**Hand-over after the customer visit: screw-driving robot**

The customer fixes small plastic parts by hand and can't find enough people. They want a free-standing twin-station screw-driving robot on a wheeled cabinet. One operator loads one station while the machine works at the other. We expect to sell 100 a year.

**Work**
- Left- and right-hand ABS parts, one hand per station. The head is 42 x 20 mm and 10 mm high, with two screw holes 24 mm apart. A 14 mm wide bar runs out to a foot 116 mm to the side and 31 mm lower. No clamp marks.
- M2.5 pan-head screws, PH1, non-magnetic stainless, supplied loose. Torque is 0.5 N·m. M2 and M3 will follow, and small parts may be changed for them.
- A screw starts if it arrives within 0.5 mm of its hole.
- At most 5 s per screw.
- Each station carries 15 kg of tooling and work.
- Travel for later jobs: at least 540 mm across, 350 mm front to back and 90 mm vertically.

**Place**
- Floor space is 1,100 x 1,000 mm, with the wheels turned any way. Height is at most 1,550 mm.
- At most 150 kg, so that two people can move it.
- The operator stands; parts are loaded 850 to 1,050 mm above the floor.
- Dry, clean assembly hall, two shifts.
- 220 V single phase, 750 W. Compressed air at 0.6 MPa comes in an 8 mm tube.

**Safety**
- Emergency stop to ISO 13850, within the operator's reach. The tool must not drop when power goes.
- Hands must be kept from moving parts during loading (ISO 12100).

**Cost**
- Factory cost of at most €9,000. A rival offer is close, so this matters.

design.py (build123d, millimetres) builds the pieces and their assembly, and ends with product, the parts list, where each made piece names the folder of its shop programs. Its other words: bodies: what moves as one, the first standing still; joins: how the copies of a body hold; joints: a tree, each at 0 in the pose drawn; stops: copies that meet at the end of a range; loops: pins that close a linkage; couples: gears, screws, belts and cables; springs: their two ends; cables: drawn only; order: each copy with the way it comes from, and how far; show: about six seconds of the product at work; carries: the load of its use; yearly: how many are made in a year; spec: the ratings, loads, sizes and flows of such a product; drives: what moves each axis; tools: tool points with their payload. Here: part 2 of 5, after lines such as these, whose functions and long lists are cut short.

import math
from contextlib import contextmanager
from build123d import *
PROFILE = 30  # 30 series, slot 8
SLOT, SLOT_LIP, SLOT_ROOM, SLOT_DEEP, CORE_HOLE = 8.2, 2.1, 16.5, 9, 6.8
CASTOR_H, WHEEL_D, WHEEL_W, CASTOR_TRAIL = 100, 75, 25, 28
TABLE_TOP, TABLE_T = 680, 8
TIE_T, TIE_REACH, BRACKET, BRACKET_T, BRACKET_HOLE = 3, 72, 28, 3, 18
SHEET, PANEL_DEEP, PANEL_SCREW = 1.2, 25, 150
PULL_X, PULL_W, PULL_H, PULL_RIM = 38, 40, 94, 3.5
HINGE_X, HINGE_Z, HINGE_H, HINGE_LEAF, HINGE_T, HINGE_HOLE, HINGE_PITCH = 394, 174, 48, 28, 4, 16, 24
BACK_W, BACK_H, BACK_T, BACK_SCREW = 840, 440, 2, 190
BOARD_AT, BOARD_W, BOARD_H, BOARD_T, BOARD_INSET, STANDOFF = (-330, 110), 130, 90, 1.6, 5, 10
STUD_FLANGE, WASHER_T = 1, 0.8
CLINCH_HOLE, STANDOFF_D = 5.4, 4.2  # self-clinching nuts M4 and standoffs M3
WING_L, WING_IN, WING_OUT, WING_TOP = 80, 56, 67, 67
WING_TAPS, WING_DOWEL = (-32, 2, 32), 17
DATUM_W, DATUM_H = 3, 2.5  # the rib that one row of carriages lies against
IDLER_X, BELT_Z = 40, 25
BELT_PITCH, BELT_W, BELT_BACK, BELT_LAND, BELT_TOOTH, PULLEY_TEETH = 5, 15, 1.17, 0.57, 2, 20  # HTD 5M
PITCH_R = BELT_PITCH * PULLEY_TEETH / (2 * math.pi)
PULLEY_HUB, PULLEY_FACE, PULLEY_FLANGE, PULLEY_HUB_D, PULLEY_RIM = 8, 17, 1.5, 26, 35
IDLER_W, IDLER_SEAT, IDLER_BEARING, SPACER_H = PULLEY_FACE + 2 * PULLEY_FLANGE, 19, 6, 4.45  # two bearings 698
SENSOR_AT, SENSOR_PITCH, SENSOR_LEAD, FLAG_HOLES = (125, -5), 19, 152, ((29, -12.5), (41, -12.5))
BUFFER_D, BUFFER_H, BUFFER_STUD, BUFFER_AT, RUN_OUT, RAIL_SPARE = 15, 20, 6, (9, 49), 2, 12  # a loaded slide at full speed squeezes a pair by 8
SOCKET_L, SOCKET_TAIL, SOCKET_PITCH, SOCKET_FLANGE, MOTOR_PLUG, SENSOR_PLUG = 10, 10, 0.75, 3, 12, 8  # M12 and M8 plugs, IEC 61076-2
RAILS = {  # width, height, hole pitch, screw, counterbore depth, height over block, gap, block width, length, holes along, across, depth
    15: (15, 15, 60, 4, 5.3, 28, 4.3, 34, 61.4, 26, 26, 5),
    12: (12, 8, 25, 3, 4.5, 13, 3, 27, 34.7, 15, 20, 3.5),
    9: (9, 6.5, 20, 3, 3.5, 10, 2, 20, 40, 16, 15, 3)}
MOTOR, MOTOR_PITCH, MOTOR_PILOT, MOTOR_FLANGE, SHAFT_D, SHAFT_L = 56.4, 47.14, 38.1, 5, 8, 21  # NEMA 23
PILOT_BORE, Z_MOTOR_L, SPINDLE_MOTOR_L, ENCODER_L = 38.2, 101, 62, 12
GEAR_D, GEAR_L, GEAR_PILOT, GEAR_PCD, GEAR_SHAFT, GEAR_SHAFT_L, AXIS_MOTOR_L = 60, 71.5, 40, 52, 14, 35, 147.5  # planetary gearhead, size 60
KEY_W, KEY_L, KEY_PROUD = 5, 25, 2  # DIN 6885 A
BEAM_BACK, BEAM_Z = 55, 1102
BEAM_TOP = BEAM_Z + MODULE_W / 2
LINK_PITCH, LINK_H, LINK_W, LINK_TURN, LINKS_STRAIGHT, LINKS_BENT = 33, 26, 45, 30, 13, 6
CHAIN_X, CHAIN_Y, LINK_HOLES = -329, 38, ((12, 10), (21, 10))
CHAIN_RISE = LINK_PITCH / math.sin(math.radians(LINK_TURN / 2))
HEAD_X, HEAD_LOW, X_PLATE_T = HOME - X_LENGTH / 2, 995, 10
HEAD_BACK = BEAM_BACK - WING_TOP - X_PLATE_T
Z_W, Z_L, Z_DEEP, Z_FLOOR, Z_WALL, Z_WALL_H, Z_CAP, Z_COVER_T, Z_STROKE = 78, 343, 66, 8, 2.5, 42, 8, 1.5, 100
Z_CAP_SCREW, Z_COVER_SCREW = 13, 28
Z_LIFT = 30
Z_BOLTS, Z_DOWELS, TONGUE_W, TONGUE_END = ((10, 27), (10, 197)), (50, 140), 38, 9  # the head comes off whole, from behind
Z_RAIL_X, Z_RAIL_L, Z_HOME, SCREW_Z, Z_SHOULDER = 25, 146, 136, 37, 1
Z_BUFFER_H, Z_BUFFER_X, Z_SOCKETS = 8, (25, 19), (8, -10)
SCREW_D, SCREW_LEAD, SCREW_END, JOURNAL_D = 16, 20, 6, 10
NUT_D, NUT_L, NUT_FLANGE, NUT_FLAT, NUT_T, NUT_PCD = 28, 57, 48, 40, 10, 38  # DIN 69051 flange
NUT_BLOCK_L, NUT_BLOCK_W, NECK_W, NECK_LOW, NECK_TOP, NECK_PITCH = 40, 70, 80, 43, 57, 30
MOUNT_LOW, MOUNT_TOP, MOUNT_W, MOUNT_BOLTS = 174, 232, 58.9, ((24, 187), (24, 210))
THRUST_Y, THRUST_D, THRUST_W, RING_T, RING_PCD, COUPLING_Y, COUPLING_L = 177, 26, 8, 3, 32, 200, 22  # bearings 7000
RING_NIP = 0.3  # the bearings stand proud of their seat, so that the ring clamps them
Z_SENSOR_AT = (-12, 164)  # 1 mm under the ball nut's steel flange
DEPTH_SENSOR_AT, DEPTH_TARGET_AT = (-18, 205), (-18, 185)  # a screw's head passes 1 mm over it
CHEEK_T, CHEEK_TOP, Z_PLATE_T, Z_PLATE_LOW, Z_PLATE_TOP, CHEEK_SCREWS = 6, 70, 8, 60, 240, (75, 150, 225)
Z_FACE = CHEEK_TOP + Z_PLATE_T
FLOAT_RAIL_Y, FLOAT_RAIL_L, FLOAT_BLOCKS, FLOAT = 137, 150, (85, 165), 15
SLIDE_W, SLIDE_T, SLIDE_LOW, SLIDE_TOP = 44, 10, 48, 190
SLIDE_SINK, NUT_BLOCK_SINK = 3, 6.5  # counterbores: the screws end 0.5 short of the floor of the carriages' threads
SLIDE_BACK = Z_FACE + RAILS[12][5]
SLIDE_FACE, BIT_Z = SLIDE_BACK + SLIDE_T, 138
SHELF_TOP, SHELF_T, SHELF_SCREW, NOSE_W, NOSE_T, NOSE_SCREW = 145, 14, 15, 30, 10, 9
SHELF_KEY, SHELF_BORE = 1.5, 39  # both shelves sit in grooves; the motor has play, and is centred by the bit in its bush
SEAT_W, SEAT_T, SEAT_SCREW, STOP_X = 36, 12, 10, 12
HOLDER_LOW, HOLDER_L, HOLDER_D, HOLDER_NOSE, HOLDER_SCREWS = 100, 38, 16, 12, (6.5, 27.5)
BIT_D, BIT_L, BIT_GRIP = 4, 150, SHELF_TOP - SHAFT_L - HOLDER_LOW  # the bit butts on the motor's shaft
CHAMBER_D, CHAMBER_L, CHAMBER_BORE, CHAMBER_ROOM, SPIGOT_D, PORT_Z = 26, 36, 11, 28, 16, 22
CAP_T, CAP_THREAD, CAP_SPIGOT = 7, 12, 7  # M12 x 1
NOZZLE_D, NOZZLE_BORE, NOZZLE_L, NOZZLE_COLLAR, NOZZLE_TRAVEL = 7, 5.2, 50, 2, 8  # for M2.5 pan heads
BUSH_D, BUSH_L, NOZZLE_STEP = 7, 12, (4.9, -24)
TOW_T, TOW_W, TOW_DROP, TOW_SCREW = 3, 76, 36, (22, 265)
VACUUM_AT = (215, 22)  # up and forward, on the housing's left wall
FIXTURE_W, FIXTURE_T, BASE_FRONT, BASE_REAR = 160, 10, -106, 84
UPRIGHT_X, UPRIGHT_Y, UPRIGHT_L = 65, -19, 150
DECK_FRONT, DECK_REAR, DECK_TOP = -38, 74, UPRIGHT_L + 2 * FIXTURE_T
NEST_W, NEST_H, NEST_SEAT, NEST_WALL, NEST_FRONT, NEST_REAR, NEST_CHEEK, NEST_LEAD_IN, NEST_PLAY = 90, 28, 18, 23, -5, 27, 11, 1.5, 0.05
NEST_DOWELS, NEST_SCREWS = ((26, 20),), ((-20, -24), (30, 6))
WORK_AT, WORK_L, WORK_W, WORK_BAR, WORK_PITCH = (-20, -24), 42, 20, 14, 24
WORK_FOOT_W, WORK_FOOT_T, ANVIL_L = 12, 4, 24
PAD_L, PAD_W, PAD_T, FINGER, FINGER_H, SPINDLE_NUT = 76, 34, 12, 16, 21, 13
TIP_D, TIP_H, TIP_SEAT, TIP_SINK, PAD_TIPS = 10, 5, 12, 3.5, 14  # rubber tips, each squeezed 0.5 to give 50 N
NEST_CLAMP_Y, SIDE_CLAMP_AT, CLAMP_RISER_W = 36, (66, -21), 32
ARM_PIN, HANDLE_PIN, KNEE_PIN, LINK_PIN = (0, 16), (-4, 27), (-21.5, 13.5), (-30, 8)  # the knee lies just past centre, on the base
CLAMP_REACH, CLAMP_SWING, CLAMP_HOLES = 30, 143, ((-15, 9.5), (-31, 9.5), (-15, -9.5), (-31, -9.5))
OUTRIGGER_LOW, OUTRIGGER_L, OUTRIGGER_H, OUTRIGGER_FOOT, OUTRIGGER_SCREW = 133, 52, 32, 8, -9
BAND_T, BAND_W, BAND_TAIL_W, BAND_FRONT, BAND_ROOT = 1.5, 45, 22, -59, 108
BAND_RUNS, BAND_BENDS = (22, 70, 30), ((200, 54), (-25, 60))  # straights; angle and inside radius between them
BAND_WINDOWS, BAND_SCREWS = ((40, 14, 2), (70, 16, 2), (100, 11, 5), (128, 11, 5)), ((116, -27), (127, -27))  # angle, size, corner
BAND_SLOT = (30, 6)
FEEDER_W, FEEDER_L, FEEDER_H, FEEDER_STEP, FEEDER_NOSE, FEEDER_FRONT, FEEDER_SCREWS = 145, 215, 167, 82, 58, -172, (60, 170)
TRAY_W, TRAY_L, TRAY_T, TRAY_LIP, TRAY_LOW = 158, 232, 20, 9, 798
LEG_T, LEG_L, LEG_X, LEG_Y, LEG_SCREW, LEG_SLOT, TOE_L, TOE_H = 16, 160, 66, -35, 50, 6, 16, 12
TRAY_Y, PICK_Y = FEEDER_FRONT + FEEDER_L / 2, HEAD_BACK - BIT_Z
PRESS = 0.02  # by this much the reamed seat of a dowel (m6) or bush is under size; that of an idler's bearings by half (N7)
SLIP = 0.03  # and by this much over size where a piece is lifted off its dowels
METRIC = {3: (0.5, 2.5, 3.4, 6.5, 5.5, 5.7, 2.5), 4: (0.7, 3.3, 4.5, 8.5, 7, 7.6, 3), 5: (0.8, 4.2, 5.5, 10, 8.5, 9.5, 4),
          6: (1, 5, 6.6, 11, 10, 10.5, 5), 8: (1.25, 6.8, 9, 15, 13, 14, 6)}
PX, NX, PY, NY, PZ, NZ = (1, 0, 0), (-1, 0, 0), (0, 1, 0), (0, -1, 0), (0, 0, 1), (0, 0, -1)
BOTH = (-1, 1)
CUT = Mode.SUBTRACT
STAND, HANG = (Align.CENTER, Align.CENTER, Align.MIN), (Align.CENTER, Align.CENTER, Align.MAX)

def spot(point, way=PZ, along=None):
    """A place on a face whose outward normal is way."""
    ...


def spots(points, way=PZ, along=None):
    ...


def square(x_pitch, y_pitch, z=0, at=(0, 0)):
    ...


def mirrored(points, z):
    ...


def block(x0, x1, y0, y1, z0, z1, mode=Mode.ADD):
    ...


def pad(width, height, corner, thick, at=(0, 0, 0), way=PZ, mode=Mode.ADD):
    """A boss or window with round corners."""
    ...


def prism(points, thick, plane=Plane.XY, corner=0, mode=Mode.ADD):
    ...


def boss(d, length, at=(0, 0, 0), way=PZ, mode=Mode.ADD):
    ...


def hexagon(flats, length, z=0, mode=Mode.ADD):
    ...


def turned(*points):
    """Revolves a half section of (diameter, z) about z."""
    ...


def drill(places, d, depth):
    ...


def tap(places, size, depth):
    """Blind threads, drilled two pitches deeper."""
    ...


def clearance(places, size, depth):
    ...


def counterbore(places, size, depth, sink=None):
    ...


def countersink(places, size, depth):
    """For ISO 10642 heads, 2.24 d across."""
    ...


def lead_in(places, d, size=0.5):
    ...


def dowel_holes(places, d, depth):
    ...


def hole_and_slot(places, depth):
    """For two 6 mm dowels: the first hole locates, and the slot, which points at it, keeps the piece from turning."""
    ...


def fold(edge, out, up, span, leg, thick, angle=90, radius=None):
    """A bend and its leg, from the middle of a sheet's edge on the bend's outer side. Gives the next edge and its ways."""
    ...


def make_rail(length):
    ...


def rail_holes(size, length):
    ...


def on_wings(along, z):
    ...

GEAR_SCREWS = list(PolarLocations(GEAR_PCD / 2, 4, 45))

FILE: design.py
# ---------------------------------------------------------------- head

Z_RAIL_Y, Z_RAIL_EDGE, Z_NUT = Z_HOME - Z_STROKE / 2, Z_RAIL_X + RAILS[9][0] / 2, Z_HOME - Z_LIFT
LOW_BUFFERS = spots(mirrored([(Z_BUFFER_X[0], Z_CAP)], SCREW_Z), PY)
TOP_BUFFERS = spots(mirrored([(Z_BUFFER_X[1], MOUNT_LOW)], SCREW_Z), NY)
Z_COVER_SCREWS = square(2 * Z_COVER_SCREW, Z_L - Z_CAP, Z_DEEP + Z_COVER_T, (0, Z_L / 2))
Z_BLOCK_SCREWS = [hole for side in BOTH for hole in square(RAILS[9][10], RAILS[9][9], NECK_TOP, (side * Z_RAIL_X, Z_NUT))]
NUT_SCREWS = list(PolarLocations(NUT_PCD / 2, 4, 45))
RING_SCREWS = list(PolarLocations(RING_PCD / 2, 3, 90))
VACUUM_SCREWS = spots([(-Z_W / 2, VACUUM_AT[0] + j * 20, VACUUM_AT[1]) for j in BOTH], NX)
Z_LEAD, Z_LEAD_HOLE = spot((-Z_W / 2, Z_SENSOR_AT[1], 14), NX), 8
PLATE_SCREWS = mirrored([((NECK_W + CHEEK_T) / 2, y) for y in CHEEK_SCREWS], Z_FACE)
FLOAT_SCREWS = [hole for y in FLOAT_BLOCKS for hole in square(RAILS[12][10], RAILS[12][9], SLIDE_FACE, (0, y))]
SHELF_SCREWS = [(SHELF_SCREW, SHELF_TOP - SHELF_T / 2)]
NOSE_SCREWS = [(NOSE_SCREW, SLIDE_LOW + NOSE_T / 2)]
SEAT_SCREWS = [(SEAT_SCREW, Z_PLATE_TOP - SEAT_T / 2)]
ROD_Z, SHELF_FOOT = SLIDE_BACK + SLIDE_T / 2, SLIDE_FACE - SHELF_KEY
TOW_TOP = BEAM_TOP + CHAIN_RISE - HEAD_LOW
TOW_HOLES = spots([(CHAIN_X + LINK_PITCH - x - HEAD_X, TOW_TOP, HEAD_BACK - CHAIN_Y + y) for x, y in LINK_HOLES], PY)


def on_screw(y, way=PY):
    return spot((0, y, SCREW_Z), way)


def on_bit(y, way=PY):
    return spot((0, y, BIT_Z), way)


def make_x_plate():
    drop, ((_, low), (_, high)) = HEAD_LOW - BEAM_Z, Z_BOLTS
    with BuildPart() as plate:
        with BuildSketch() as outline:
            Rectangle(WING_L, 2 * WING_OUT + 2)
            with Locations((0, drop + (low + high) / 2)):
                Rectangle(TONGUE_W, high - low + 2 * TONGUE_END)
            fillet(outline.vertices(), 5.5)
        extrude(amount=X_PLATE_T)
        counterbore(spots(on_wings(WING_TAPS[::2], X_PLATE_T)), 5, X_PLATE_T)
        hole_and_slot(spots(on_wings([WING_DOWEL], 0), NZ), X_PLATE_T)
        counterbore(spots([(x, y + drop, z) for x, y, z in mirrored(Z_BOLTS, 0)], NZ), 5, X_PLATE_T)
        dowel_holes(spots([(0, y + drop, 0) for y in Z_DOWELS], NZ), 6 - PRESS, X_PLATE_T)
    return plate.part


def make_z_profile():
    """As it is extruded."""
    with BuildPart() as profile:
        block(-Z_W / 2, Z_W / 2, Z_CAP, Z_L - Z_CAP, 0, Z_WALL_H)
        block(Z_WALL - Z_W / 2, Z_W / 2 - Z_WALL, 0, Z_L, Z_FLOOR + Z_SHOULDER, Z_WALL_H, CUT)
        with Locations(*[(j * Z_W / 2, Z_L / 2, z) for j in BOTH for z in (6, 32)]):
            Box(1.2, Z_L, 3, mode=CUT)  # flutes
    return profile.part


def make_z_housing():
    with BuildPart() as housing:
        add(make_z_profile())
        block(-Z_RAIL_EDGE, Z_RAIL_EDGE, 0, Z_L, Z_FLOOR, Z_WALL_H, CUT)  # milled seat and shoulders of both rails and the motor's mount
        drill(spots(mirrored([(Z_RAIL_X, Z_RAIL_Y + y) for y in rail_holes(9, Z_RAIL_L)], Z_FLOOR) + [(*Z_SENSOR_AT, Z_FLOOR)]), 3, Z_FLOOR)
        drill(spots(mirrored([TOW_SCREW], Z_FLOOR)), 4, Z_FLOOR)
        drill(spots(mirrored(Z_BOLTS, Z_FLOOR)), 5, Z_FLOOR)
        dowel_holes(spots([(0, y, 0) for y in Z_DOWELS], NZ), 6.1, Z_FLOOR)
        clearance(spots(mirrored(MOUNT_BOLTS, Z_FLOOR)), 4, Z_FLOOR)
        clearance(VACUUM_SCREWS, 3, Z_WALL)
        drill([Z_LEAD], Z_LEAD_HOLE, Z_WALL)  # the home switch's lead
        for y, way in ((Z_CAP, NY), (Z_L - Z_CAP, PY)):
            tap(spots([(j * Z_CAP_SCREW, y, Z_FLOOR / 2) for j in BOTH], way), 3, 10)
    return housing.part


def make_z_cap():
    with BuildPart() as cap:
        block(-Z_W / 2, Z_W / 2, 0, Z_CAP, 0, Z_DEEP)
        for side in BOTH:  # room for the cover's flanges
            pad(10, 24, 3, Z_CAP, (side * (Z_W / 2 + 2), 0, Z_DEEP), PY, CUT)
        clearance(spots([(j * Z_CAP_SCREW, 0, Z_FLOOR / 2) for j in BOTH], NY), 3, Z_CAP)
        tap(spots([(j * Z_COVER_SCREW, Z_CAP / 2, Z_DEEP) for j in BOTH]), 3, 8)
    return cap.part


def make_z_foot_cap():
    with BuildPart() as cap:
        add(make_z_cap())
        drill([on_screw(Z_CAP)], NUT_D + 2, Z_CAP / 2)  # room for the screw's end and the nut
        drill(LOW_BUFFERS, 4, Z_CAP)
    return cap.part


def make_z_top_cap():
    with BuildPart() as cap:
        add(make_z_cap())
        drill([on_screw(Z_CAP)], 42, Z_CAP)  # the motor's plugs
        lead_in([on_screw(Z_CAP)], 42)
    return cap.part


def make_z_cover():
    half, face = Z_W / 2 - 2 * Z_COVER_T, Z_DEEP + Z_COVER_T
    with BuildPart() as cover:
        block(-half, half, 0, Z_L, Z_DEEP, face)
        for side in BOTH:
            fold((side * half, Z_L / 2, face), (side, 0, 0), NZ, Z_L, 6.5, Z_COVER_T)
        clearance(spots(Z_COVER_SCREWS), 3, Z_COVER_T)
    return cover.part


def make_z_motor_mount():
    seat = THRUST_Y + 2 * THRUST_W - RING_NIP
    with BuildPart() as mount:
        block(-MOUNT_W / 2, MOUNT_W / 2, MOUNT_LOW, MOUNT_TOP, Z_FLOOR, Z_DEEP - 1)
        drill([on_screw(MOUNT_TOP)], PILOT_BORE, MOUNT_TOP - seat)
        drill([on_screw(seat)], THRUST_D, seat - THRUST_Y)
        drill([on_screw(THRUST_Y)], 22, THRUST_Y - MOUNT_LOW)
        lead_in([on_screw(MOUNT_TOP)], PILOT_BORE)
        tap([on_screw(MOUNT_TOP) * Pos(*hole) for hole in square(MOTOR_PITCH, MOTOR_PITCH)], 4, 9)
        drill([on_screw(seat) * place for place in RING_SCREWS], 3, seat - MOUNT_LOW)
        tap(spots(mirrored(MOUNT_BOLTS, Z_FLOOR), NZ), 4, 10)
        tap(TOP_BUFFERS, 4, BUFFER_STUD + 2)
        drill([spot((0, COUPLING_Y + COUPLING_L / 2, Z_DEEP))], 20, Z_DEEP - SCREW_Z)  # a key reaches the coupling
    return mount.part


def make_thrust_ring():
    with BuildPart() as ring:
        boss(PILOT_BORE - 0.4, RING_T)
        boss(22, RING_T, mode=CUT)
        drill([place * Pos(0, 0, RING_T) for place in RING_SCREWS], 3.2, RING_T)
    return ring.part


def make_nut_block():
    low, top, back = Z_NUT - NUT_BLOCK_L / 2, Z_NUT + NUT_BLOCK_L / 2, Z_FLOOR + RAILS[9][5]
    with BuildPart() as nut_block:
        block(-NUT_BLOCK_W / 2 - 0.5, NUT_BLOCK_W / 2 + 0.5, low, top, back, NECK_LOW)
        block(-NECK_W / 2, NECK_W / 2, low, top, NECK_LOW, NECK_TOP)
        datum = Z_RAIL_X - RAILS[9][7] / 2
        block(datum - DATUM_W, datum, low, top, back - DATUM_H, back)
        drill([on_screw(top)], NUT_D, NUT_BLOCK_L)
        lead_in([on_screw(top)], NUT_D)
        tap([on_screw(top) * place for place in NUT_SCREWS], 5, 7)
        counterbore(spots(Z_BLOCK_SCREWS), 3, NECK_TOP - back, NUT_BLOCK_SINK)
        tap([spot((i * NECK_W / 2, Z_NUT + j * NECK_PITCH / 2, (NECK_LOW + NECK_TOP) / 2), (i, 0, 0)) for i in BOTH for j in BOTH], 4, 12)
    return nut_block.part


def make_z_cheek():
    with BuildPart() as cheek:
        block(-CHEEK_T / 2, CHEEK_T / 2, Z_PLATE_LOW, Z_PLATE_TOP, NECK_LOW, CHEEK_TOP)
        row = [(CHEEK_T / 2, Z_NUT + (k + 0.5) * NECK_PITCH, (NECK_LOW + NECK_TOP) / 2) for k in range(-1, 4)]
        clearance(spots(row, PX), 4, CHEEK_T)  # a row of holes sets the tool's height
        tap(spots([(0, y, CHEEK_TOP) for y in CHEEK_SCREWS]), 3, 10)
    return cheek.part


def make_z_plate():
    half = NECK_W / 2 + CHEEK_T
    with BuildPart() as plate:
        block(-half, half, Z_PLATE_LOW, Z_PLATE_TOP, CHEEK_TOP, Z_FACE)
        clearance(spots(PLATE_SCREWS), 3, Z_PLATE_T)
        drill(spots([(0, FLOAT_RAIL_Y + y, Z_FACE) for y in rail_holes(12, FLOAT_RAIL_L)] + [(*DEPTH_SENSOR_AT, Z_FACE)]), 3, Z_PLATE_T)
        drill(spots(mirrored([(x, y) for x in (27, 36) for y in range(80, 221, 20)], Z_FACE)), 4, Z_PLATE_T)  # spare threads for other tools
        countersink(spots(mirrored(SEAT_SCREWS, CHEEK_TOP), NZ), 4, Z_PLATE_T)
    return plate.part


def make_spring_seat():
    with BuildPart() as seat:
        block(-SEAT_W / 2, SEAT_W / 2, Z_PLATE_TOP - SEAT_T, Z_PLATE_TOP, Z_FACE, ROD_Z + 8)
        drill([spot((0, Z_PLATE_TOP, ROD_Z), PY)], 5.5, SEAT_T)
        drill([spot((STOP_X, Z_PLATE_TOP, ROD_Z), PY)], 4, SEAT_T)
        tap(spots(mirrored(SEAT_SCREWS, Z_FACE), NZ), 4, 10)
    return seat.part


def make_float_slide():
    with BuildPart() as slide:
        block(-SLIDE_W / 2, SLIDE_W / 2, SLIDE_LOW - 2, SLIDE_TOP, SLIDE_BACK, SLIDE_FACE)
        for low, thick in ((SHELF_TOP - SHELF_T, SHELF_T), (SLIDE_LOW, NOSE_T)):
            block(-SLIDE_W, SLIDE_W, low - SLIP, low + thick + SLIP, SHELF_FOOT, SLIDE_FACE, CUT)
        counterbore(spots(FLOAT_SCREWS), 3, SLIDE_T, SLIDE_SINK)
        countersink(spots(mirrored(SHELF_SCREWS + NOSE_SCREWS, SLIDE_BACK), NZ), 4, SLIDE_T)
        tap([spot((0, SLIDE_TOP, ROD_Z), PY)], 4, 10)
        drill([spot((*DEPTH_TARGET_AT, SLIDE_FACE))], 4, SLIDE_T)
    return slide.part


def make_motor_shelf():
    with BuildPart() as shelf:
        block(-28.5, 28.5, SHELF_TOP - SHELF_T, SHELF_TOP, SHELF_FOOT, BIT_Z + 28.5)
        chamfer(shelf.edges().filter_by(Axis.Y).group_by(Axis.Z)[-1], 4)
        drill([on_bit(SHELF_TOP)], SHELF_BORE, SHELF_T)
        lead_in([on_bit(SHELF_TOP)], SHELF_BORE)
        drill([on_bit(SHELF_TOP) * Pos(*hole) for hole in square(MOTOR_PITCH, MOTOR_PITCH)], 4, SHELF_T)
        tap(spots(mirrored(SHELF_SCREWS, SHELF_FOOT), NZ), 4, 13)
    return shelf.part


def make_nose_shelf():
    with BuildPart() as shelf:
        block(-NOSE_W / 2, NOSE_W / 2, SLIDE_LOW, SLIDE_LOW + NOSE_T, SHELF_FOOT, BIT_Z + NOSE_W / 2)
        chamfer(shelf.edges().filter_by(Axis.Y).group_by(Axis.Z)[-1], 6)
        drill([on_bit(SLIDE_LOW, NY)], SPIGOT_D, NOSE_T)
        lead_in([on_bit(SLIDE_LOW, NY)], SPIGOT_D)
        drill([spot((0, SLIDE_LOW + NOSE_T / 2, BIT_Z + NOSE_W / 2))], 4, NOSE_W / 2)
        tap(spots(mirrored(NOSE_SCREWS, SHELF_FOOT), NZ), 4, 13)
    return shelf.part


CHAMBER_TOP, NOZZLE_TOP, THREAD_L, RELIEF = CHAMBER_L + NOSE_T, CHAMBER_ROOM - CAP_SPIGOT - NOZZLE_TRAVEL, CAP_SPIGOT + 2, (10.4, 2)
HOLDER_SIDE = [(HOLDER_NOSE - 1, 0), (HOLDER_NOSE, 0.5), (HOLDER_NOSE, 14), (HOLDER_D, 16), (HOLDER_D, HOLDER_L - 0.5), (HOLDER_D - 1, HOLDER_L)]
HOLDER_SOCKET = [(SHAFT_D + 0.8, HOLDER_L), (SHAFT_D, HOLDER_L - 0.4), (SHAFT_D, BIT_GRIP)]
CHAMBER_SIDE = [(CHAMBER_D - 1, 0), (CHAMBER_D, 0.5), (CHAMBER_D, CHAMBER_L), (SPIGOT_D - 0.04, CHAMBER_L), (SPIGOT_D - 0.04, CHAMBER_TOP - 0.5), (SPIGOT_D - 1, CHAMBER_TOP)]
CAP_SIDE = [(CHAMBER_D - 4, -CAP_T), (CHAMBER_D, 2 - CAP_T), (CHAMBER_D, 0), (CAP_THREAD, 0), (CAP_THREAD, CAP_SPIGOT - 0.7), (CAP_THREAD - 1.4, CAP_SPIGOT)]
NOZZLE_SIDE = [(6.2, -NOZZLE_L), (NOZZLE_D - 0.05, 3 - NOZZLE_L), (NOZZLE_D - 0.05, 0), (10.5, 0), (10.5, NOZZLE_COLLAR), (7.8, NOZZLE_COLLAR), (7.8, NOZZLE_TOP)]


def make_bit_holder():
    with BuildPart() as holder:
        turned(*HOLDER_SIDE, *HOLDER_SOCKET, (BIT_D, HOLDER_SOCKET[-1][1]), (BIT_D, 0))
        drill([spot((0, -HOLDER_NOSE / 2, HOLDER_SCREWS[0]), NY)], 3, HOLDER_NOSE)
        drill([spot((0, -HOLDER_D / 2, HOLDER_SCREWS[1]), NY)], 4, HOLDER_D / 2)
    return holder.part


def make_vacuum_chamber():
    with BuildPart() as chamber:
        turned((0, 0), *CHAMBER_SIDE, (0, CHAMBER_TOP))
        boss(CAP_THREAD, THREAD_L, mode=CUT)
        boss(CHAMBER_BORE, CHAMBER_ROOM, mode=CUT)
        boss(BUSH_D - PRESS, CHAMBER_TOP, mode=CUT)  # seat of the bit's bush
        block(CHAMBER_D / 2 - 1.5, CHAMBER_D, -10, 10, PORT_Z - 7, PORT_Z + 7, CUT)  # flat for the fitting's seal
        drill([spot((CHAMBER_D / 2, 0, PORT_Z), PX)], 5, CHAMBER_D / 2)
    return chamber.part


def make_chamber_cap():
    with BuildPart() as cap:
        turned((NOZZLE_D, -CAP_T), *CAP_SIDE[:3], (RELIEF[0], 0), RELIEF, (CAP_THREAD, RELIEF[1]), *CAP_SIDE[4:], (NOZZLE_D, CAP_SPIGOT))
    return cap.part


def make_nozzle():
    with BuildPart() as nozzle:
        turned((NOZZLE_BORE, -NOZZLE_L), *NOZZLE_SIDE, (NOZZLE_STEP[0], NOZZLE_TOP), NOZZLE_STEP, (NOZZLE_BORE, NOZZLE_STEP[1]))
    return nozzle.part


FLOAT_SPRING = {"wire": 1, "outer": 8, "active_coils": 17, "free_length": 44, "fitted_length": Z_PLATE_TOP - SEAT_T - SLIDE_TOP}
NOZZLE_SPRING = {"wire": 0.6, "outer": 10, "active_coils": 7, "free_length": 27, "fitted_length": CHAMBER_ROOM - CAP_SPIGOT - NOZZLE_COLLAR}


def make_spring(sizes):
    with BuildPart() as spring:
        boss(sizes["outer"], sizes["fitted_length"])
        boss(sizes["outer"] - 2 * sizes["wire"], sizes["fitted_length"], mode=CUT)
    return spring.part


def make_float_spring():
    return make_spring(FLOAT_SPRING)


def make_nozzle_spring():
    return make_spring(NOZZLE_SPRING)


def make_chain_bracket():
    with BuildPart() as bracket:
        block(-TOW_W / 2, TOW_W / 2, TOW_TOP - TOW_T, TOW_TOP, HEAD_BACK - CHAIN_Y - LINK_W / 2, -2 * TOW_T)
        fold((0, TOW_TOP, -2 * TOW_T), PZ, NY, TOW_W, TOW_DROP - 2 * TOW_T, TOW_T)
        clearance(spots(mirrored([TOW_SCREW], 0)), 4, TOW_T)
        drill(TOW_HOLES, 3, TOW_T)
    return bracket.part


# ---------------------------------------------------------------- fixtures and feeder stand

FOOT_BRACKETS = spots(mirrored([(UPRIGHT_X, UPRIGHT_Y - PROFILE / 2)], FIXTURE_T), PZ, NY)
DECK_BRACKETS = [spot((i * (UPRIGHT_X - PROFILE / 2), UPRIGHT_Y, -FIXTURE_T), NZ, (-i, 0, 0)) for i in BOTH]
UPRIGHT_CORES = mirrored([(UPRIGHT_X, UPRIGHT_Y)], 0)
BASE_SCREWS = [(x, y, 0) for y, x, _ in on_wings(WING_TAPS[1:], 0)]  # behind the uprights
PAD_SEATS, FINGER_SEATS = spots([(0, j * PAD_TIPS, -PAD_T) for j in BOTH], NZ), [spot((0, 0, -FINGER_H), NZ)]
ANVIL_X, ANVIL_TOP = SIDE_CLAMP_AT[0] + CLAMP_REACH - FIXTURE_W / 2, OUTRIGGER_LOW + ANVIL_L - DECK_TOP
NEST_CLAMP = Pos(0, NEST_CLAMP_Y) * Rot(0, 0, -90)


def side_clamp(side):
    return Pos(side * SIDE_CLAMP_AT[0], SIDE_CLAMP_AT[1]) * Rot(0, 0, 90 - 90 * side)


def make_fixture_base():
    with BuildPart() as base:
        pad(FIXTURE_W, BASE_REAR - BASE_FRONT, 2, FIXTURE_T, (0, (BASE_REAR + BASE_FRONT) / 2, 0))
        counterbore([Pos(0, 0, FIXTURE_T) * place for place in spots(BASE_SCREWS)], 5, FIXTURE_T)
        hole_and_slot(spots([(x, y, 0) for y, x, _ in on_wings([WING_DOWEL], 0)], NZ), FIXTURE_T)
        countersink(spots(UPRIGHT_CORES, NZ), 8, FIXTURE_T)
        drill([place * Pos(BRACKET_HOLE, 0) for place in FOOT_BRACKETS], 5, FIXTURE_T)
        for y, across, rows in ((BASE_FRONT + 25, 7, 2), (BASE_FRONT + 85, 5, 4)):
            drill([Pos(0, y, FIXTURE_T) * place for place in GridLocations(20, 20, across, rows)], 4, FIXTURE_T)  # grid for other tooling
    return base.part


def make_upright():
    with BuildPart() as upright:
        add(make_rail(UPRIGHT_L))
        drill([spot((0, 0, j * UPRIGHT_L / 2), (0, 0, j)) for j in BOTH], 8, 20)
    return upright.part


def make_fixture_deck():
    with BuildPart() as deck:
        pad(FIXTURE_W, DECK_REAR - DECK_FRONT, 2, FIXTURE_T, (0, (DECK_REAR + DECK_FRONT) / 2, 0), NZ)
        countersink(spots(UPRIGHT_CORES), 8, FIXTURE_T)
        drill([place * Pos(BRACKET_HOLE, 0) for place in DECK_BRACKETS], 5, FIXTURE_T)
        drill([NEST_CLAMP * Pos(*hole) for hole in CLAMP_HOLES] + spots(mirrored(NEST_SCREWS, 0)), 4, FIXTURE_T)
        drill([side_clamp(side) * Pos(*hole) for side in BOTH for hole in CLAMP_HOLES], 4, FIXTURE_T)
        dowel_holes(spots(mirrored(NEST_DOWELS, 0)), 6 - PRESS, FIXTURE_T)
        drill(spots(BASE_SCREWS), METRIC[5][3], FIXTURE_T)  # a driver reaches the base's screws, so the fixture comes off whole
    return deck.part


def work_outline(side, play=0):
    """The work from above: the head that takes the screws, its neck, and the bar that runs under the pad and out past the deck."""
    (x, y), bar, end = WORK_AT, NEST_CLAMP_Y - CLAMP_REACH, SIDE_CLAMP_AT[0] + CLAMP_REACH + WORK_FOOT_W / 2
    with BuildSketch(mode=Mode.PRIVATE) as outline:
        with Locations((side * x, y)):
            SlotOverall(WORK_L + 2 * play, WORK_W + 2 * play)
        with Locations((side * x, (y + bar) / 2)):
            SlotCenterToCenter(bar - y, WORK_BAR + 2 * play, rotation=90)
        with Locations((side * (x + end) / 2, bar)):
            Rectangle(end - x, WORK_BAR + 2 * play)
        necks = [(side * (x + j * WORK_BAR / 2), at, 0) for j, at in ((-1, y + WORK_W / 2), (1, y + WORK_W / 2), (1, bar - WORK_BAR / 2))]
        fillet([outline.vertices().sort_by_distance(at)[0] for at in necks], 3 - play)
    return outline.sketch


def work_holes(side):
    return [(side * (WORK_AT[0] + j * WORK_PITCH / 2), WORK_AT[1], NEST_H) for j in BOTH]


def make_nest(side):
    inner = -side * NEST_W / 2
    with BuildPart() as nest:
        head = 2 * side * WORK_AT[0] - inner
        prism([(inner, NEST_REAR), (inner, DECK_FRONT), (head, DECK_FRONT), (head, NEST_FRONT), (-inner, NEST_FRONT), (-inner, NEST_REAR)], NEST_WALL, corner=6)
        pocket = Pos(0, 0, NEST_WALL) * work_outline(side, NEST_PLAY)
        extrude(pocket, NEST_WALL - NEST_SEAT, dir=NZ, mode=CUT)
        chamfer([edge for edge in nest.edges().group_by(Axis.Z)[-1] if pocket.distance_to(edge @ 0.5) < 0.01], NEST_LEAD_IN)
        pad(NEST_CHEEK, NEST_REAR - NEST_FRONT - 6, 2, NEST_H, (inner + side * NEST_CHEEK / 2, (NEST_FRONT + NEST_REAR - 6) / 2, 0))
        counterbore(spots([(side * x, y, NEST_SEAT) for x, y in NEST_SCREWS]), 4, NEST_SEAT)
        dowel_holes(spots(mirrored(NEST_DOWELS, 0), NZ), 6 + SLIP, NEST_H)
    return nest.part


def make_left_nest():
    return make_nest(-1)


def make_right_nest():
    return make_nest(1)


def make_clamp_riser():
    with BuildPart() as riser:
        pad(CLAMP_RISER_W, DECK_REAR - NEST_REAR - 1, 2, NEST_H, (0, (DECK_REAR + NEST_REAR + 1) / 2, 0))
        clearance([Pos(0, 0, NEST_H) * NEST_CLAMP * Pos(*hole) for hole in CLAMP_HOLES], 4, NEST_H)
    return riser.part


def make_pressure_pad():
    with BuildPart() as pressure_pad:
        pad(PAD_W, PAD_L, 14, PAD_T, way=NZ)
        drill([spot((0, 0, 0))] + PAD_SEATS, 4, PAD_T)
        drill(PAD_SEATS, TIP_SEAT, TIP_SINK)  # a tip on each side of the spindle
    return pressure_pad.part


def make_clamp_finger():
    with BuildPart() as finger:
        pad(FINGER, FINGER, 3, FINGER_H, way=NZ)
        drill([spot((0, 0, 0))], 4, FINGER_H)
        drill(FINGER_SEATS, TIP_SEAT, TIP_SINK)
    return finger.part


def make_outrigger():
    """Screwed to the outer upright; its origin lies on that face."""
    with BuildPart() as outrigger:
        block(0, OUTRIGGER_L, -15, 15, 0, FIXTURE_T)
        block(0, OUTRIGGER_FOOT, -15, 15, 2 * OUTRIGGER_SCREW, 0)
        block(BAND_ROOT - FIXTURE_W / 2, OUTRIGGER_L, -15, 15, 0, OUTRIGGER_H)
        roots = [outrigger.edges().sort_by_distance(at)[0] for at in ((OUTRIGGER_FOOT, 0, 0), (BAND_ROOT - FIXTURE_W / 2, 0, FIXTURE_T))]
        fillet(roots, 4.5)
        clearance([spot((0, 0, OUTRIGGER_SCREW), NX)], 5, OUTRIGGER_FOOT)
        dowel_holes([spot((ANVIL_X, 0, FIXTURE_T))], 6 - PRESS, FIXTURE_T)
        tap(spots([(x - FIXTURE_W / 2, j * (y - UPRIGHT_Y), OUTRIGGER_H) for x, y in BAND_SCREWS for j in BOTH]), 4, 10)
    return outrigger.part


def make_band(side):
    """The curved strip on the fixture's outer side."""
    (turn, radius), (back, back_radius) = BAND_BENDS
    y, start = BAND_FRONT + BAND_W / 2, side * (BAND_ROOT + BAND_RUNS[0])
    with BuildPart() as band:
        block(side * BAND_ROOT, start, BAND_FRONT, BAND_FRONT + BAND_W, 0, BAND_T)
        edge, out, up = fold((start, y, BAND_T), (side, 0, 0), NZ, BAND_W, BAND_RUNS[1], BAND_T, turn, radius)
        taper = [edge + out * s + Vector(0, w - BAND_W / 2, 0) for s, w in ((0, BAND_TAIL_W), (0, BAND_W), (2 - BAND_RUNS[1], BAND_W), (26 - BAND_RUNS[1], BAND_TAIL_W))]
        extrude(Face(Wire.make_polygon(taper)), 2 * BAND_T, both=True, mode=CUT)  # the tail passes in front of the upright
        fold(edge + up * BAND_T + Vector(0, (BAND_TAIL_W - BAND_W) / 2, 0), out, -up, BAND_TAIL_W, BAND_RUNS[2], BAND_T, -back, back_radius)
        with BuildSketch(Plane(edge - out * BAND_SLOT[0] + Vector(0, (BAND_TAIL_W - BAND_W) / 2, 0), x_dir=out, z_dir=up)):
            SlotOverall(*BAND_SLOT)
        extrude(amount=2 * BAND_T, both=True, mode=CUT)
        for angle, size, corner in BAND_WINDOWS:
            way = Vector(0, 0, 1).rotate(Axis.Y, side * angle)
            with BuildSketch(Plane(Vector(start, y, -radius) + way * radius, x_dir=PY, z_dir=way)):
                RectangleRounded(size, size, corner)
            extrude(amount=2 * BAND_T, both=True, mode=CUT)
        clearance(spots([(side * x, y, BAND_T) for x, y in BAND_SCREWS]), 4, BAND_T)
    return band.part


def make_left_band():
    return make_band(-1)


def make_right_band():
    return make_band(1)


def make_band_keeper():
    with BuildPart() as keeper:
        pad(50, 24, 9, 8, (18, 0, 0))
        counterbore(spots([(x - BAND_SCREWS[0][0], 0, 8) for x, _ in BAND_SCREWS]), 4, 8)
        pad(18, 12, 4, 4, (29, 0, 8), NZ, CUT)
    return keeper.part


LEG_SCREWS, TOE_SCREWS = square(2 * LEG_X, 2 * LEG_SCREW, 0, (0, LEG_Y)), square(2 * LEG_X, LEG_L - TOE_L, 0, (0, LEG_Y))
TRAY_SCREW = spot((0, -TRAY_L / 2, TRAY_T / 2), NY)


def make_feeder_tray():
    with BuildPart() as feeder_tray:
        pad(TRAY_W, TRAY_L, 4, TRAY_T)
        for side in BOTH:
            block(side * (FEEDER_W / 2 + 0.5), side * TRAY_W / 2, -45, 45, 0, TRAY_T + TRAY_LIP)
            block(-40, 40, side * (FEEDER_L / 2 + 0.5), side * TRAY_L / 2, 0, TRAY_T + TRAY_LIP)
        counterbore(spots([(x, y - TRAY_Y, TRAY_T + TRAY_LIP) for x, y, _ in LEG_SCREWS]), 5, TRAY_T + TRAY_LIP, TRAY_LIP + 5.5)
        clearance(spots([(0, y - FEEDER_L / 2, TRAY_T) for y in FEEDER_SCREWS]), 4, TRAY_T)
        tap([TRAY_SCREW], 5, 14)
    return feeder_tray.part


def make_feeder_leg():
    high = TRAY_LOW - TABLE_TOP
    with BuildPart() as leg:
        Box(LEG_T, LEG_L, high, align=STAND)
        for j in BOTH:
            pad(2 * TOE_L, 2 * high, 3.3, LEG_T, (-LEG_T / 2, j * LEG_L / 2, TOE_H + high), PX, CUT)
        tap(spots([(0, j * LEG_SCREW, high) for j in BOTH]), 5, 18)
        clearance(spots([(0, j * (LEG_L - TOE_L) / 2, 0) for j in BOTH], NZ), 5, TOE_H)
    return leg.part


# ---------------------------------------------------------------- bought: fasteners and bearings

def shank(size, length, top=0):
    turned((0, -length), (0.8 * size, -length), (size, 0.1 * size - length), (size, top), (0, top))


def make_cap_screw(size, length):  # ISO 4762
    head = METRIC[size][4]
    with BuildPart() as screw:
        shank(size, length)
        turned((0, 0), (head, 0), (head, 0.9 * size), (head - 0.2 * size, size), (0, size))
        hexagon(METRIC[size][6], size, 0.45 * size, CUT)
    return screw.part


def make_button_screw(size, length):  # ISO 7380
    head, high = METRIC[size][5] / 2, 0.55 * size
    with BuildPart() as screw:
        shank(size, length)
        with BuildSketch(Plane.XZ):
            with BuildLine():
                Polyline((0.45 * head, high), (0, high), (0, 0), (head, 0), (head, 0.15 * high))
                RadiusArc((0.45 * head, high), (head, 0.15 * high), 1.2 * head)
            make_face()
        revolve(axis=Axis.Z)
        hexagon(0.62 * size, size, 0.4 * high, CUT)
    return screw.part


def make_flat_screw(size, length):  # ISO 10642
    with BuildPart() as screw:
        shank(size, length)
        Cone(0.5 * size, 1.12 * size, 0.62 * size, align=HANG)
        hexagon(0.62 * size, size, -0.44 * size, CUT)
    return screw.part

def make_hex_screw(size, length):  # ISO 4017
    with BuildPart() as screw:
        shank(size, length)
        hexagon(METRIC[size][4], 0.7 * size)
    return screw.part


def make_set_screw(size, length):  # ISO 4026
    with BuildPart() as screw:
        shank(size, length)
        hexagon(size / 2, size, -size / 2, CUT)
    return screw.part


def make_nut(size, flats, high):
    with BuildPart() as nut:
        hexagon(flats, high)
        boss(size, high, mode=CUT)
    return nut.part


def make_lock_nut(size, flats, high):  # ISO 10511
    with BuildPart() as nut:
        hexagon(flats, 0.8 * size)
        boss(0.9 * flats, high)
        boss(size, high, mode=CUT)
    return nut.part


def make_clinch_nut():
    with BuildPart() as nut:
        turned((4, -0.9), (CLINCH_HOLE, -0.9), (CLINCH_HOLE, 0), (7.9, 0), (7.9, 2), (4, 2))
    return nut.part


def make_weld_stud(length):  # ISO 13918
    with BuildPart() as stud:
        turned((0, 0), (5.5, 0), (5.5, STUD_FLANGE), (4, STUD_FLANGE), (4, length - 0.4), (3.2, length), (0, length))
    return stud.part


def make_washer(bore, outside, thick):  # ISO 7089 and 7093
    with BuildPart() as washer:
        boss(outside, thick)
        boss(bore, thick, mode=CUT)
    return washer.part


HAMMER = (7.8, 16, 4.2, 1.8, 1.6)


def make_hammer_nut(size):
    """Drawn turned and tight; its shoulders bear on the lips at z = 0, and the slot runs along x."""
    width, length, thick, bevel, neck = HAMMER
    side = [(length / 2, 0), (length / 2, bevel - thick), (length / 2 - bevel, -thick)]
    with BuildPart() as nut:
        prism(side + [(-y, z) for y, z in side[::-1]], width, Plane.YZ.offset(-width / 2))
        for across, high, mode in ((length, -thick, Mode.INTERSECT), (width, neck, Mode.ADD)):
            with BuildSketch() as plan:
                Rectangle(width, across)
                fillet([v for v in plan.vertices() if v.X * v.Y > 0], 0.45 * width)  # it turns one way, by a quarter
            extrude(amount=high, mode=mode)
        Cylinder(size / 2, 4 * thick, mode=CUT)
        floor = SLOT_LIP - SLOT_DEEP
        for end in BOTH:  # two spring legs stand on the slot's floor and keep it where it is put
            prism([(-1.6, -thick), (-1.1, -thick), (1.2, floor), (0.7, floor)], end * 0.6, Plane.YZ.offset(end * 3.1))
    return nut.part


def make_dowel(d, length):  # ISO 2338
    with BuildPart() as dowel:
        boss(d, length)
        chamfer(dowel.edges().filter_by(GeomType.CIRCLE), 0.1 * d)
    return dowel.part


def make_ring(bore, outside, width):
    with BuildPart() as ring:
        boss(outside, width)
        boss(bore, width, mode=CUT)
        chamfer(ring.edges().filter_by(GeomType.CIRCLE), 0.3)
    return ring.part


def make_outer_ring(bore, outside, width):
    with BuildPart() as ring:
        add(make_ring(bore, outside, width))
        drill([spot((0, 0, width)), spot((0, 0, 0), NZ)], outside - 3.5, 0.4)  # the shields lie below its faces
    return ring.part


def make_guide_screw():
    with BuildPart() as screw:
        boss(9, 4)
        boss(5, Z_PLATE_TOP - SLIDE_TOP, way=NZ)
        shank(4, Z_PLATE_TOP - SLIDE_TOP + 8)
        hexagon(3, 3, 1.5, CUT)
    return screw.part


def make_standoff():
    with BuildPart() as standoff:
        boss(STANDOFF_D, BACK_T + STANDOFF)
        boss(3, BACK_T + STANDOFF, mode=CUT)
    return standoff.part


def make_buffer(d, high):
    with BuildPart() as buffer:
        boss(d, high - 1, (0, 0, 1))
    return buffer.part


def make_buffer_stud(d):
    with BuildPart() as stud:
        boss(d, 1)
        shank(4, BUFFER_STUD)
    return stud.part


def make_corner_bracket():
    with BuildPart() as bracket:
        prism([(0, 0), (BRACKET, 0), (BRACKET, BRACKET_T), (BRACKET_T, BRACKET), (0, BRACKET)], BRACKET, Plane.XZ.offset(-BRACKET / 2))
        block(BRACKET_T, BRACKET, -11, 11, BRACKET_T, BRACKET, CUT)
        clearance([spot((BRACKET_HOLE, 0, BRACKET_T)), spot((BRACKET_T, 0, BRACKET_HOLE), PX)], 5, BRACKET_T)
    return bracket.part


# ---------------------------------------------------------------- bought: guides and drives

def guide_section(size, play=0):
    half, high = RAILS[size][0] / 2 + play, RAILS[size][1]
    side = [(half, 0), (half, 0.45 * high), (half - size / 10, 0.58 * high), (half - size / 10, 0.68 * high), (half, 0.8 * high), (half, high + play)]
    return side + [(-y, z) for y, z in side[::-1]]


def make_guide_rail(size, length):
    _, high, _, screw, sink = RAILS[size][:5]
    with BuildPart() as rail:
        prism(guide_section(size), length, Plane.YZ.offset(-length / 2))
        holes = spots([(x, 0, high) for x in rail_holes(size, length)])
        drill(holes, screw + 0.5, high)
        drill(holes, METRIC[screw][4] + 0.5, sink)
    return rail.part


def make_guide_block(size):
    top, gap, width, length, along, across, deep = RAILS[size][5:]
    with BuildPart() as carriage:
        block(-0.34 * length, 0.34 * length, -width / 2, width / 2, gap, top)
        block(-length / 2, length / 2, 0.5 - width / 2, width / 2 - 0.5, gap, top - 0.6)  # end caps and wipers
        prism(guide_section(size, 0.05), length, Plane.YZ.offset(-length / 2), mode=CUT)
        drill(spots(square(along, across, top)), RAILS[size][3], deep)
    return carriage.part


def make_motor_case(length):
    """NEMA 23: the flange's face is z = 0, the shaft points up."""
    with BuildPart() as case:
        Box(MOTOR, MOTOR, length, align=HANG)
        chamfer(case.edges().filter_by(Axis.Z), 3)
        for x, y, z in square(MOTOR, MOTOR, -MOTOR_FLANGE):
            pad(19, 19, 4.5, length, (x, y, z), NZ, CUT)
        boss(MOTOR_PILOT, 1.6)
        drill(spots(square(MOTOR_PITCH, MOTOR_PITCH)), 5.1, MOTOR_FLANGE)
        drill([spot((0, 0, 1.6))], SHAFT_D + 0.1, 32)
    return case.part


def socket_barrel(d, place):
    """The threaded barrel of a round socket, with its key."""
    with Locations(place):
        Cylinder(d / 2, SOCKET_L, align=STAND)
    drill([place * Pos(0, 0, SOCKET_L)], d - 2, SOCKET_L - 3)
    with Locations(place * Pos(d / 2 - 1.2, 0)):
        Box(1.2, 1.2, SOCKET_L - 1, align=STAND)


AXIS_SOCKET = spot((0, 0, -AXIS_MOTOR_L), NZ)
Z_SOCKET, BRAKE_SOCKET = spots([(x, 0, -Z_MOTOR_L) for x in Z_SOCKETS], NZ, NY)
JUNCTION_SOCKET = spot((0, 15, 15), PY)


def make_axis_motor():
    """The gearhead's face is z = 0, the shaft points up."""
    with BuildPart() as motor:
        boss(GEAR_D, GEAR_L, way=NZ)
        pad(GEAR_D, GEAR_D, 6, 24, (0, 0, -GEAR_L))  # the motor's flange
        pad(MOTOR, MOTOR, 6, 56, (0, 0, -GEAR_L), NZ)
        pad(52, 52, 16, 20, (0, 0, -AXIS_MOTOR_L))  # encoder
        socket_barrel(MOTOR_PLUG, AXIS_SOCKET)
        turned((0, 0), (GEAR_PILOT, 0), (GEAR_PILOT, 2.5), (GEAR_PILOT - 1, 3), (0, 3))
        drill(GEAR_SCREWS, 5, 10)
        drill([spot((0, 0, 3))], GEAR_SHAFT + 0.1, 33.5)
    return motor.part


def make_axis_motor_shaft():  # with its key
    with BuildPart() as shaft:
        turned((0, -30), (GEAR_SHAFT, -30), (GEAR_SHAFT, GEAR_SHAFT_L - 0.5), (GEAR_SHAFT - 1, GEAR_SHAFT_L), (0, GEAR_SHAFT_L))
        with BuildSketch(Plane.YZ):
            with Locations((0, GEAR_SHAFT_L - 2 - KEY_L / 2)):
                SlotOverall(KEY_L, KEY_W, rotation=90)
        extrude(amount=GEAR_SHAFT / 2 + KEY_PROUD)
    return shaft.part


def make_z_motor():
    with BuildPart() as motor:
        add(make_motor_case(56))
        boss(52, 29, (0, 0, -56), NZ)  # brake
        boss(44, Z_MOTOR_L - 56, (0, 0, -56), NZ)  # encoder
        socket_barrel(MOTOR_PLUG, Z_SOCKET)
        socket_barrel(SENSOR_PLUG, BRAKE_SOCKET)
    return motor.part


def make_spindle_motor():
    return make_motor_case(SPINDLE_MOTOR_L)


def make_spindle_encoder():
    top = -SPINDLE_MOTOR_L - ENCODER_L
    with BuildPart() as encoder:
        pad(MOTOR, MOTOR, 3, ENCODER_L, (0, 0, top))
        for x, y, z in square(MOTOR, MOTOR, top):
            pad(19, 19, 4.5, ENCODER_L, (x, y, z), mode=CUT)
        block(MOTOR / 2, MOTOR / 2 + 12, -12, 12, top, top + 52)  # plug housing down its side
    return encoder.part


def make_motor_shaft():
    with BuildPart() as shaft:
        turned((0, -30), (SHAFT_D, -30), (SHAFT_D, SHAFT_L - 0.5), (SHAFT_D - 1, SHAFT_L), (0, SHAFT_L))
        block(-4, 4, SHAFT_D / 2 - 0.5, SHAFT_D, 6, SHAFT_L, CUT)
    return shaft.part


def toothed_wheel(z):
    """Twenty teeth between two flanges, from z up."""
    with BuildSketch(Plane.XY.offset(z + PULLEY_FLANGE)) as teeth:
        Circle(PITCH_R - BELT_LAND)
        with PolarLocations(PITCH_R - BELT_LAND, PULLEY_TEETH):
            SlotOverall(2 * BELT_TOOTH + 0.4, 3.3, mode=CUT)
    extrude(teeth.sketch, PULLEY_FACE)
    for low in (z, z + PULLEY_FLANGE + PULLEY_FACE):
        boss(PULLEY_RIM, PULLEY_FLANGE, (0, 0, low))


def make_pulley():
    with BuildPart() as pulley:
        toothed_wheel(PULLEY_HUB)
        boss(PULLEY_HUB_D, PULLEY_HUB)
        boss(GEAR_SHAFT, GEAR_SHAFT_L, mode=CUT)
        block(0, GEAR_SHAFT / 2 + KEY_PROUD + 0.3, -KEY_W / 2, KEY_W / 2, 0, GEAR_SHAFT_L, CUT)
        boss(4, PULLEY_HUB_D, (0, 0, PULLEY_HUB / 2), PY, CUT)
    return pulley.part


def make_idler():
    with BuildPart() as idler:
        toothed_wheel(0)
        dowel_holes([spot((0, 0, IDLER_W))], IDLER_SEAT - PRESS / 2, IDLER_W / 2 + IDLER_BEARING)
        boss(IDLER_SEAT - 2.5, IDLER_W, mode=CUT)
    return idler.part


def make_belt(motor):
    span, wrap = motor - IDLER_X, math.pi * PITCH_R

    def inside(s, depth):
        """The point s along the pitch line from the idler's top, and depth under the land."""
        lap, s = divmod(s, span + wrap)
        r, turn = PITCH_R - BELT_LAND - depth, max(0, s - span) / PITCH_R
        x, y = min(s, span) + r * math.sin(turn), r * math.cos(turn)
        return (span - x, -y) if lap % 2 else (x, y)

    tooth = ((-1.6, 0), (-0.8, BELT_TOOTH), (0.8, BELT_TOOTH), (1.6, 0))
    teeth = round(2 * (span + wrap) / BELT_PITCH)
    with BuildPart() as belt:
        with BuildSketch(mode=Mode.PRIVATE) as back:
            with Locations((span / 2, 0)):
                SlotCenterToCenter(span, 2 * (PITCH_R + BELT_BACK))
        toothed = Wire.make_polygon([inside(k * BELT_PITCH + s, depth) for k in range(teeth) for s, depth in tooth])
        extrude(Face(back.sketch.wire(), [toothed]), BELT_W, dir=PZ, clean=False)
    return belt.part


def make_ball_screw():  # its origin is the bearing shoulder
    end = COUPLING_Y + COUPLING_L / 2 - 0.5 - THRUST_Y
    with BuildPart() as screw:
        turned((0, SCREW_END - THRUST_Y), (SCREW_D - 2, SCREW_END - THRUST_Y), (SCREW_D, SCREW_END - THRUST_Y + 1), (SCREW_D, 0), (JOURNAL_D, 0),
               (JOURNAL_D, 22), (SHAFT_D, 23), (SHAFT_D, end - 0.5), (SHAFT_D - 1, end), (0, end))
        block(-4, 4, 0.5 - SHAFT_D / 2, -SHAFT_D, 24, end, CUT)
    return screw.part


def make_ball_nut():
    with BuildPart() as nut:
        boss(NUT_FLANGE, NUT_T)
        Box(NUT_FLANGE, NUT_FLAT, 2 * NUT_T, mode=Mode.INTERSECT)
        boss(NUT_D - 0.03, NUT_L - NUT_T, way=NZ)
        drill([spot((0, 0, NUT_T))], SCREW_D + 0.4, NUT_L)
        clearance([place * Pos(0, 0, NUT_T) for place in NUT_SCREWS], 5, NUT_T)
    return nut.part


COUPLING_SCREWS = (5, COUPLING_L - 5)


def make_coupling():
    with BuildPart() as coupling:
        add(make_ring(SHAFT_D, 25, COUPLING_L))
        for side in BOTH:
            block(-13, 13, side * -6, side * 13, COUPLING_L / 2 + side, COUPLING_L / 2 + 1.6 * side, CUT)  # flexing slits
        for z in COUPLING_SCREWS:
            boss(4, 13, (0, 0, z), NY, CUT)
    return coupling.part


def make_bit():
    with BuildPart() as bit:
        turned((0, 0), (0.8, 0), (BIT_D - 0.04, 3.2), (BIT_D - 0.04, BIT_L), (0, BIT_L))
        with Locations(*square(3, 3)):
            Box(2.3, 2.3, 4, align=STAND, mode=CUT)  # cross point
        block(-2, 2, 0.5 - BIT_D / 2, -BIT_D, BIT_L - BIT_GRIP + 3, BIT_L, CUT)  # drive flat
    return bit.part


def make_home_switch():
    with BuildPart() as switch:
        pad(26, 13, 2, 3)
        block(-3.5, 3.5, -6.5, 6.5, 0, 18)
        block(-3.5, 3.5, -2.5, 2.5, 8, 18, CUT)
        clearance(spots([(j * SENSOR_PITCH / 2, 0, 3) for j in BOTH]), 3, 3)
    return switch.part


def make_proximity_switch():
    with BuildPart() as switch:
        pad(8, 23, 1, 8)
        clearance([spot((0, 0, 8))], 3, 8)
        drill([spot((0, 0, 8))], 6, 4)
    return switch.part


def make_chain_link(end=False):
    """Pins at x = 0, eyes one pitch on; it bends toward +z. An end link is open on top and has two screw holes."""
    r, half = LINK_H / 2, LINK_W / 2
    with BuildPart() as link:
        block(5, LINK_PITCH - 5, half - 4.2, half, -r, r)
        for x in (0, LINK_PITCH):
            boss(LINK_H + 0.4, LINK_W, (x, 0, 0), PY, CUT)
        for x, y in ((0, half - 4.2), (LINK_PITCH, half - 2)):
            boss(LINK_H, 2, (x, y, 0), PY)
            block(x, LINK_PITCH / 2, y, y + 2, -r, r)
        boss(8, 4.2, (0, half, 0), NY)
        boss(8.3, 2, (LINK_PITCH, half, 0), NY, CUT)
        mirror(about=Plane.XZ)
        for side in (-1,) if end else BOTH:
            block(11, 22, 4.2 - half, half - 4.2, side * (r - 2), side * r)
        if end:
            block(8, 25, 4.2 - half, half - 4.2, -r, 2 - r)
            clearance(spots([(x, y, 2 - r) for x, y in LINK_HOLES]), 3, 2)
    return link.part


# ---------------------------------------------------------------- bought: clamps and cabinet hardware

def lever(points, width, y0, y1):
    """A flat bar with round ends through points (x, z)."""
    with BuildSketch(Plane.XZ.offset(-y0)) as bar:
        for a, b in zip(points, points[1:]):
            SlotCenterPoint(((a[0] + b[0]) / 2, (a[1] + b[1]) / 2), b, width)
    extrude(bar.sketch, y1 - y0, dir=PY)


def pins(points, d, length, mode=Mode.ADD):
    for x, z in points:
        boss(d, length, (x, -length / 2, z), PY, mode)


def make_clamp_base():
    rest = KNEE_PIN[1] - 3  # under the shoulders of the knee's rivet
    cheek = [(5, 1), (5, 18), (2, 20.5), (-3, 20.5), (-5, 18), (-7, 7), (-15, 7), (-19, rest), (-25, rest), (-28, 12.5), (-35, 12.5), (-35, 1)]
    with BuildPart() as base:
        pad(42, 27, 2, 1.5, (-15, 0, 0))
        for side in BOTH:
            prism(cheek, side * 1.5, Plane.XZ.offset(side * 2.2))
        pins((ARM_PIN, LINK_PIN), 4, 7.4)
        clearance(spots([(x, y, 1.5) for x, y in CLAMP_HOLES]), 4, 1.5)
    return base.part


def make_clamp_arm():
    with BuildPart() as arm:
        lever((HANDLE_PIN, ARM_PIN, (10, 20), (CLAMP_REACH, 20)), 8, -2, 2)
        boss(8, 14, (CLAMP_REACH, 0, SPINDLE_NUT))  # lock nuts
        boss(4, 27, (CLAMP_REACH, 0, 4))  # M4 spindle
        pins((ARM_PIN, HANDLE_PIN), 4.15, 6, CUT)
    return arm.part


def make_clamp_handle():
    with BuildPart() as handle:
        for y in (-5.4, 3.9):
            lever((HANDLE_PIN, KNEE_PIN, (-28, 25)), 7, y, y + 1.5)
        pins((HANDLE_PIN, KNEE_PIN), 4, 10.8)
        for x, z in (HANDLE_PIN, KNEE_PIN):
            for side in BOTH:
                boss(6, 2, (x, side * 2.1, z), (0, side, 0))  # the rivets' shoulders
        block(-33, -27, -5.4, 5.4, 24, 28.5)
    return handle.part


def make_clamp_grip():
    with BuildPart() as grip:
        block(-60, -33, -5.5, 5.5, 22, 31)
        fillet([edge for edge in grip.edges() if edge.center().X < -34], 3.5)
    return grip.part


def make_clamp_link():
    with BuildPart() as link:
        lever((LINK_PIN, KNEE_PIN), 7, -2, 2)
        pins((LINK_PIN, KNEE_PIN), 4.15, 6, CUT)
    return link.part


def make_workpiece(side):
    """Its bar is cranked down beside the deck, and its foot lies on the anvil under the side clamp."""
    x, bar = side * (SIDE_CLAMP_AT[0] + CLAMP_REACH), NEST_CLAMP_Y - CLAMP_REACH
    with BuildPart() as work:
        extrude(Pos(0, 0, NEST_SEAT) * work_outline(side), NEST_H - NEST_SEAT, dir=PZ)
        for front, top in ((bar - WORK_BAR / 2, NEST_SEAT), (SIDE_CLAMP_AT[1] - WORK_BAR / 2, ANVIL_TOP + WORK_FOOT_T)):
            block(x - WORK_FOOT_W / 2, x + WORK_FOOT_W / 2, front, bar + WORK_BAR / 2, ANVIL_TOP, top)
        dowel_holes(spots(work_holes(side)), 2, 8)
    return work.part


def make_castor_head():
    with BuildPart() as head:
        turned((0, 15), (11, 15), (12, 14.5), (12, 0), (40, 0), (44, -3), (44, -6), (12, -6), (12, -14), (0, -14))
    return head.part


def make_castor_fork():
    axle = WHEEL_D / 2 - CASTOR_H
    with BuildPart() as fork:
        boss(46, 10, (0, 0, -6.1), NZ)
        boss(12.2, 8, (0, 0, -6.1), NZ, CUT)
        for side in BOTH:
            prism([(-16, -10), (20, -10), (CASTOR_TRAIL + 13, axle - 10), (CASTOR_TRAIL - 10, axle - 10)], side * 2.5, Plane.XZ.offset(side * (WHEEL_W / 2 + 1)), 3)
        pins([(CASTOR_TRAIL, axle)], 8, WHEEL_W + 12)
        block(15, 62, -12, 12, -18, -15)  # brake pedal
    return fork.part


def make_castor_wheel():
    with BuildPart() as wheel:
        pins([(CASTOR_TRAIL, WHEEL_D / 2 - CASTOR_H)], WHEEL_D, WHEEL_W)
        fillet(wheel.edges().filter_by(GeomType.CIRCLE), 5)
        pins([(CASTOR_TRAIL, WHEEL_D / 2 - CASTOR_H)], 8.2, WHEEL_W, CUT)
    return wheel.part


def make_hinge_leaf(side):
    """The pin runs along y. The frame's leaf (side 1) has the outer knuckles and the pin."""
    knuckle = HINGE_H / 4
    with BuildPart() as leaf:
        pad(HINGE_LEAF, HINGE_H, 3, HINGE_T, (side * HINGE_LEAF / 2, 0, 0))
        boss(2 * HINGE_T, HINGE_H, (0, -HINGE_H / 2, HINGE_T), PY)
        if side > 0:
            block(-4.2, 4.2, -knuckle - 0.1, knuckle + 0.1, 0, 9, CUT)
            boss(4, HINGE_H, (0, -HINGE_H / 2, HINGE_T), PY)
        else:
            for end in BOTH:
                block(-4.2, 4.2, end * knuckle, end * HINGE_H, 0, 9, CUT)
            boss(4.1, HINGE_H, (0, -HINGE_H / 2, HINGE_T), PY, CUT)
        countersink(spots([(side * HINGE_HOLE, j * HINGE_PITCH / 2, HINGE_T) for j in BOTH]), 5, HINGE_T)
    return leaf.part


def make_door_pull():
    with BuildPart() as pull:
        pad(PULL_W + 2 * PULL_RIM, PULL_H + 2 * PULL_RIM, 6, 2.5)
        chamfer(pull.edges().group_by(Axis.Z)[-1], 1)
        pad(PULL_W - 0.3, PULL_H - 0.3, 3, 16, way=NZ)
        for side in BOTH:  # barbs
            edge = side * (PULL_W / 2 - 0.2)
            prism([(edge, -SHEET - 0.05), (edge + side * 0.7, -SHEET - 0.05), (edge, -6)], 30, Plane.XZ.offset(-15))
        pad(PULL_W - 3.3, PULL_H - 3.3, 3, 17, (0, 0, 2.5), NZ, CUT)
    return pull.part


def make_door_catch():  # screwed to the back of the top rail
    with BuildPart() as catch:
        block(-20, 20, -38, 10, 0, 3)
        block(-20, 20, -38, -23, SHEET - PROFILE, 0)
        clearance([spot((0, 0, 3))], 5, 3)
    return catch.part
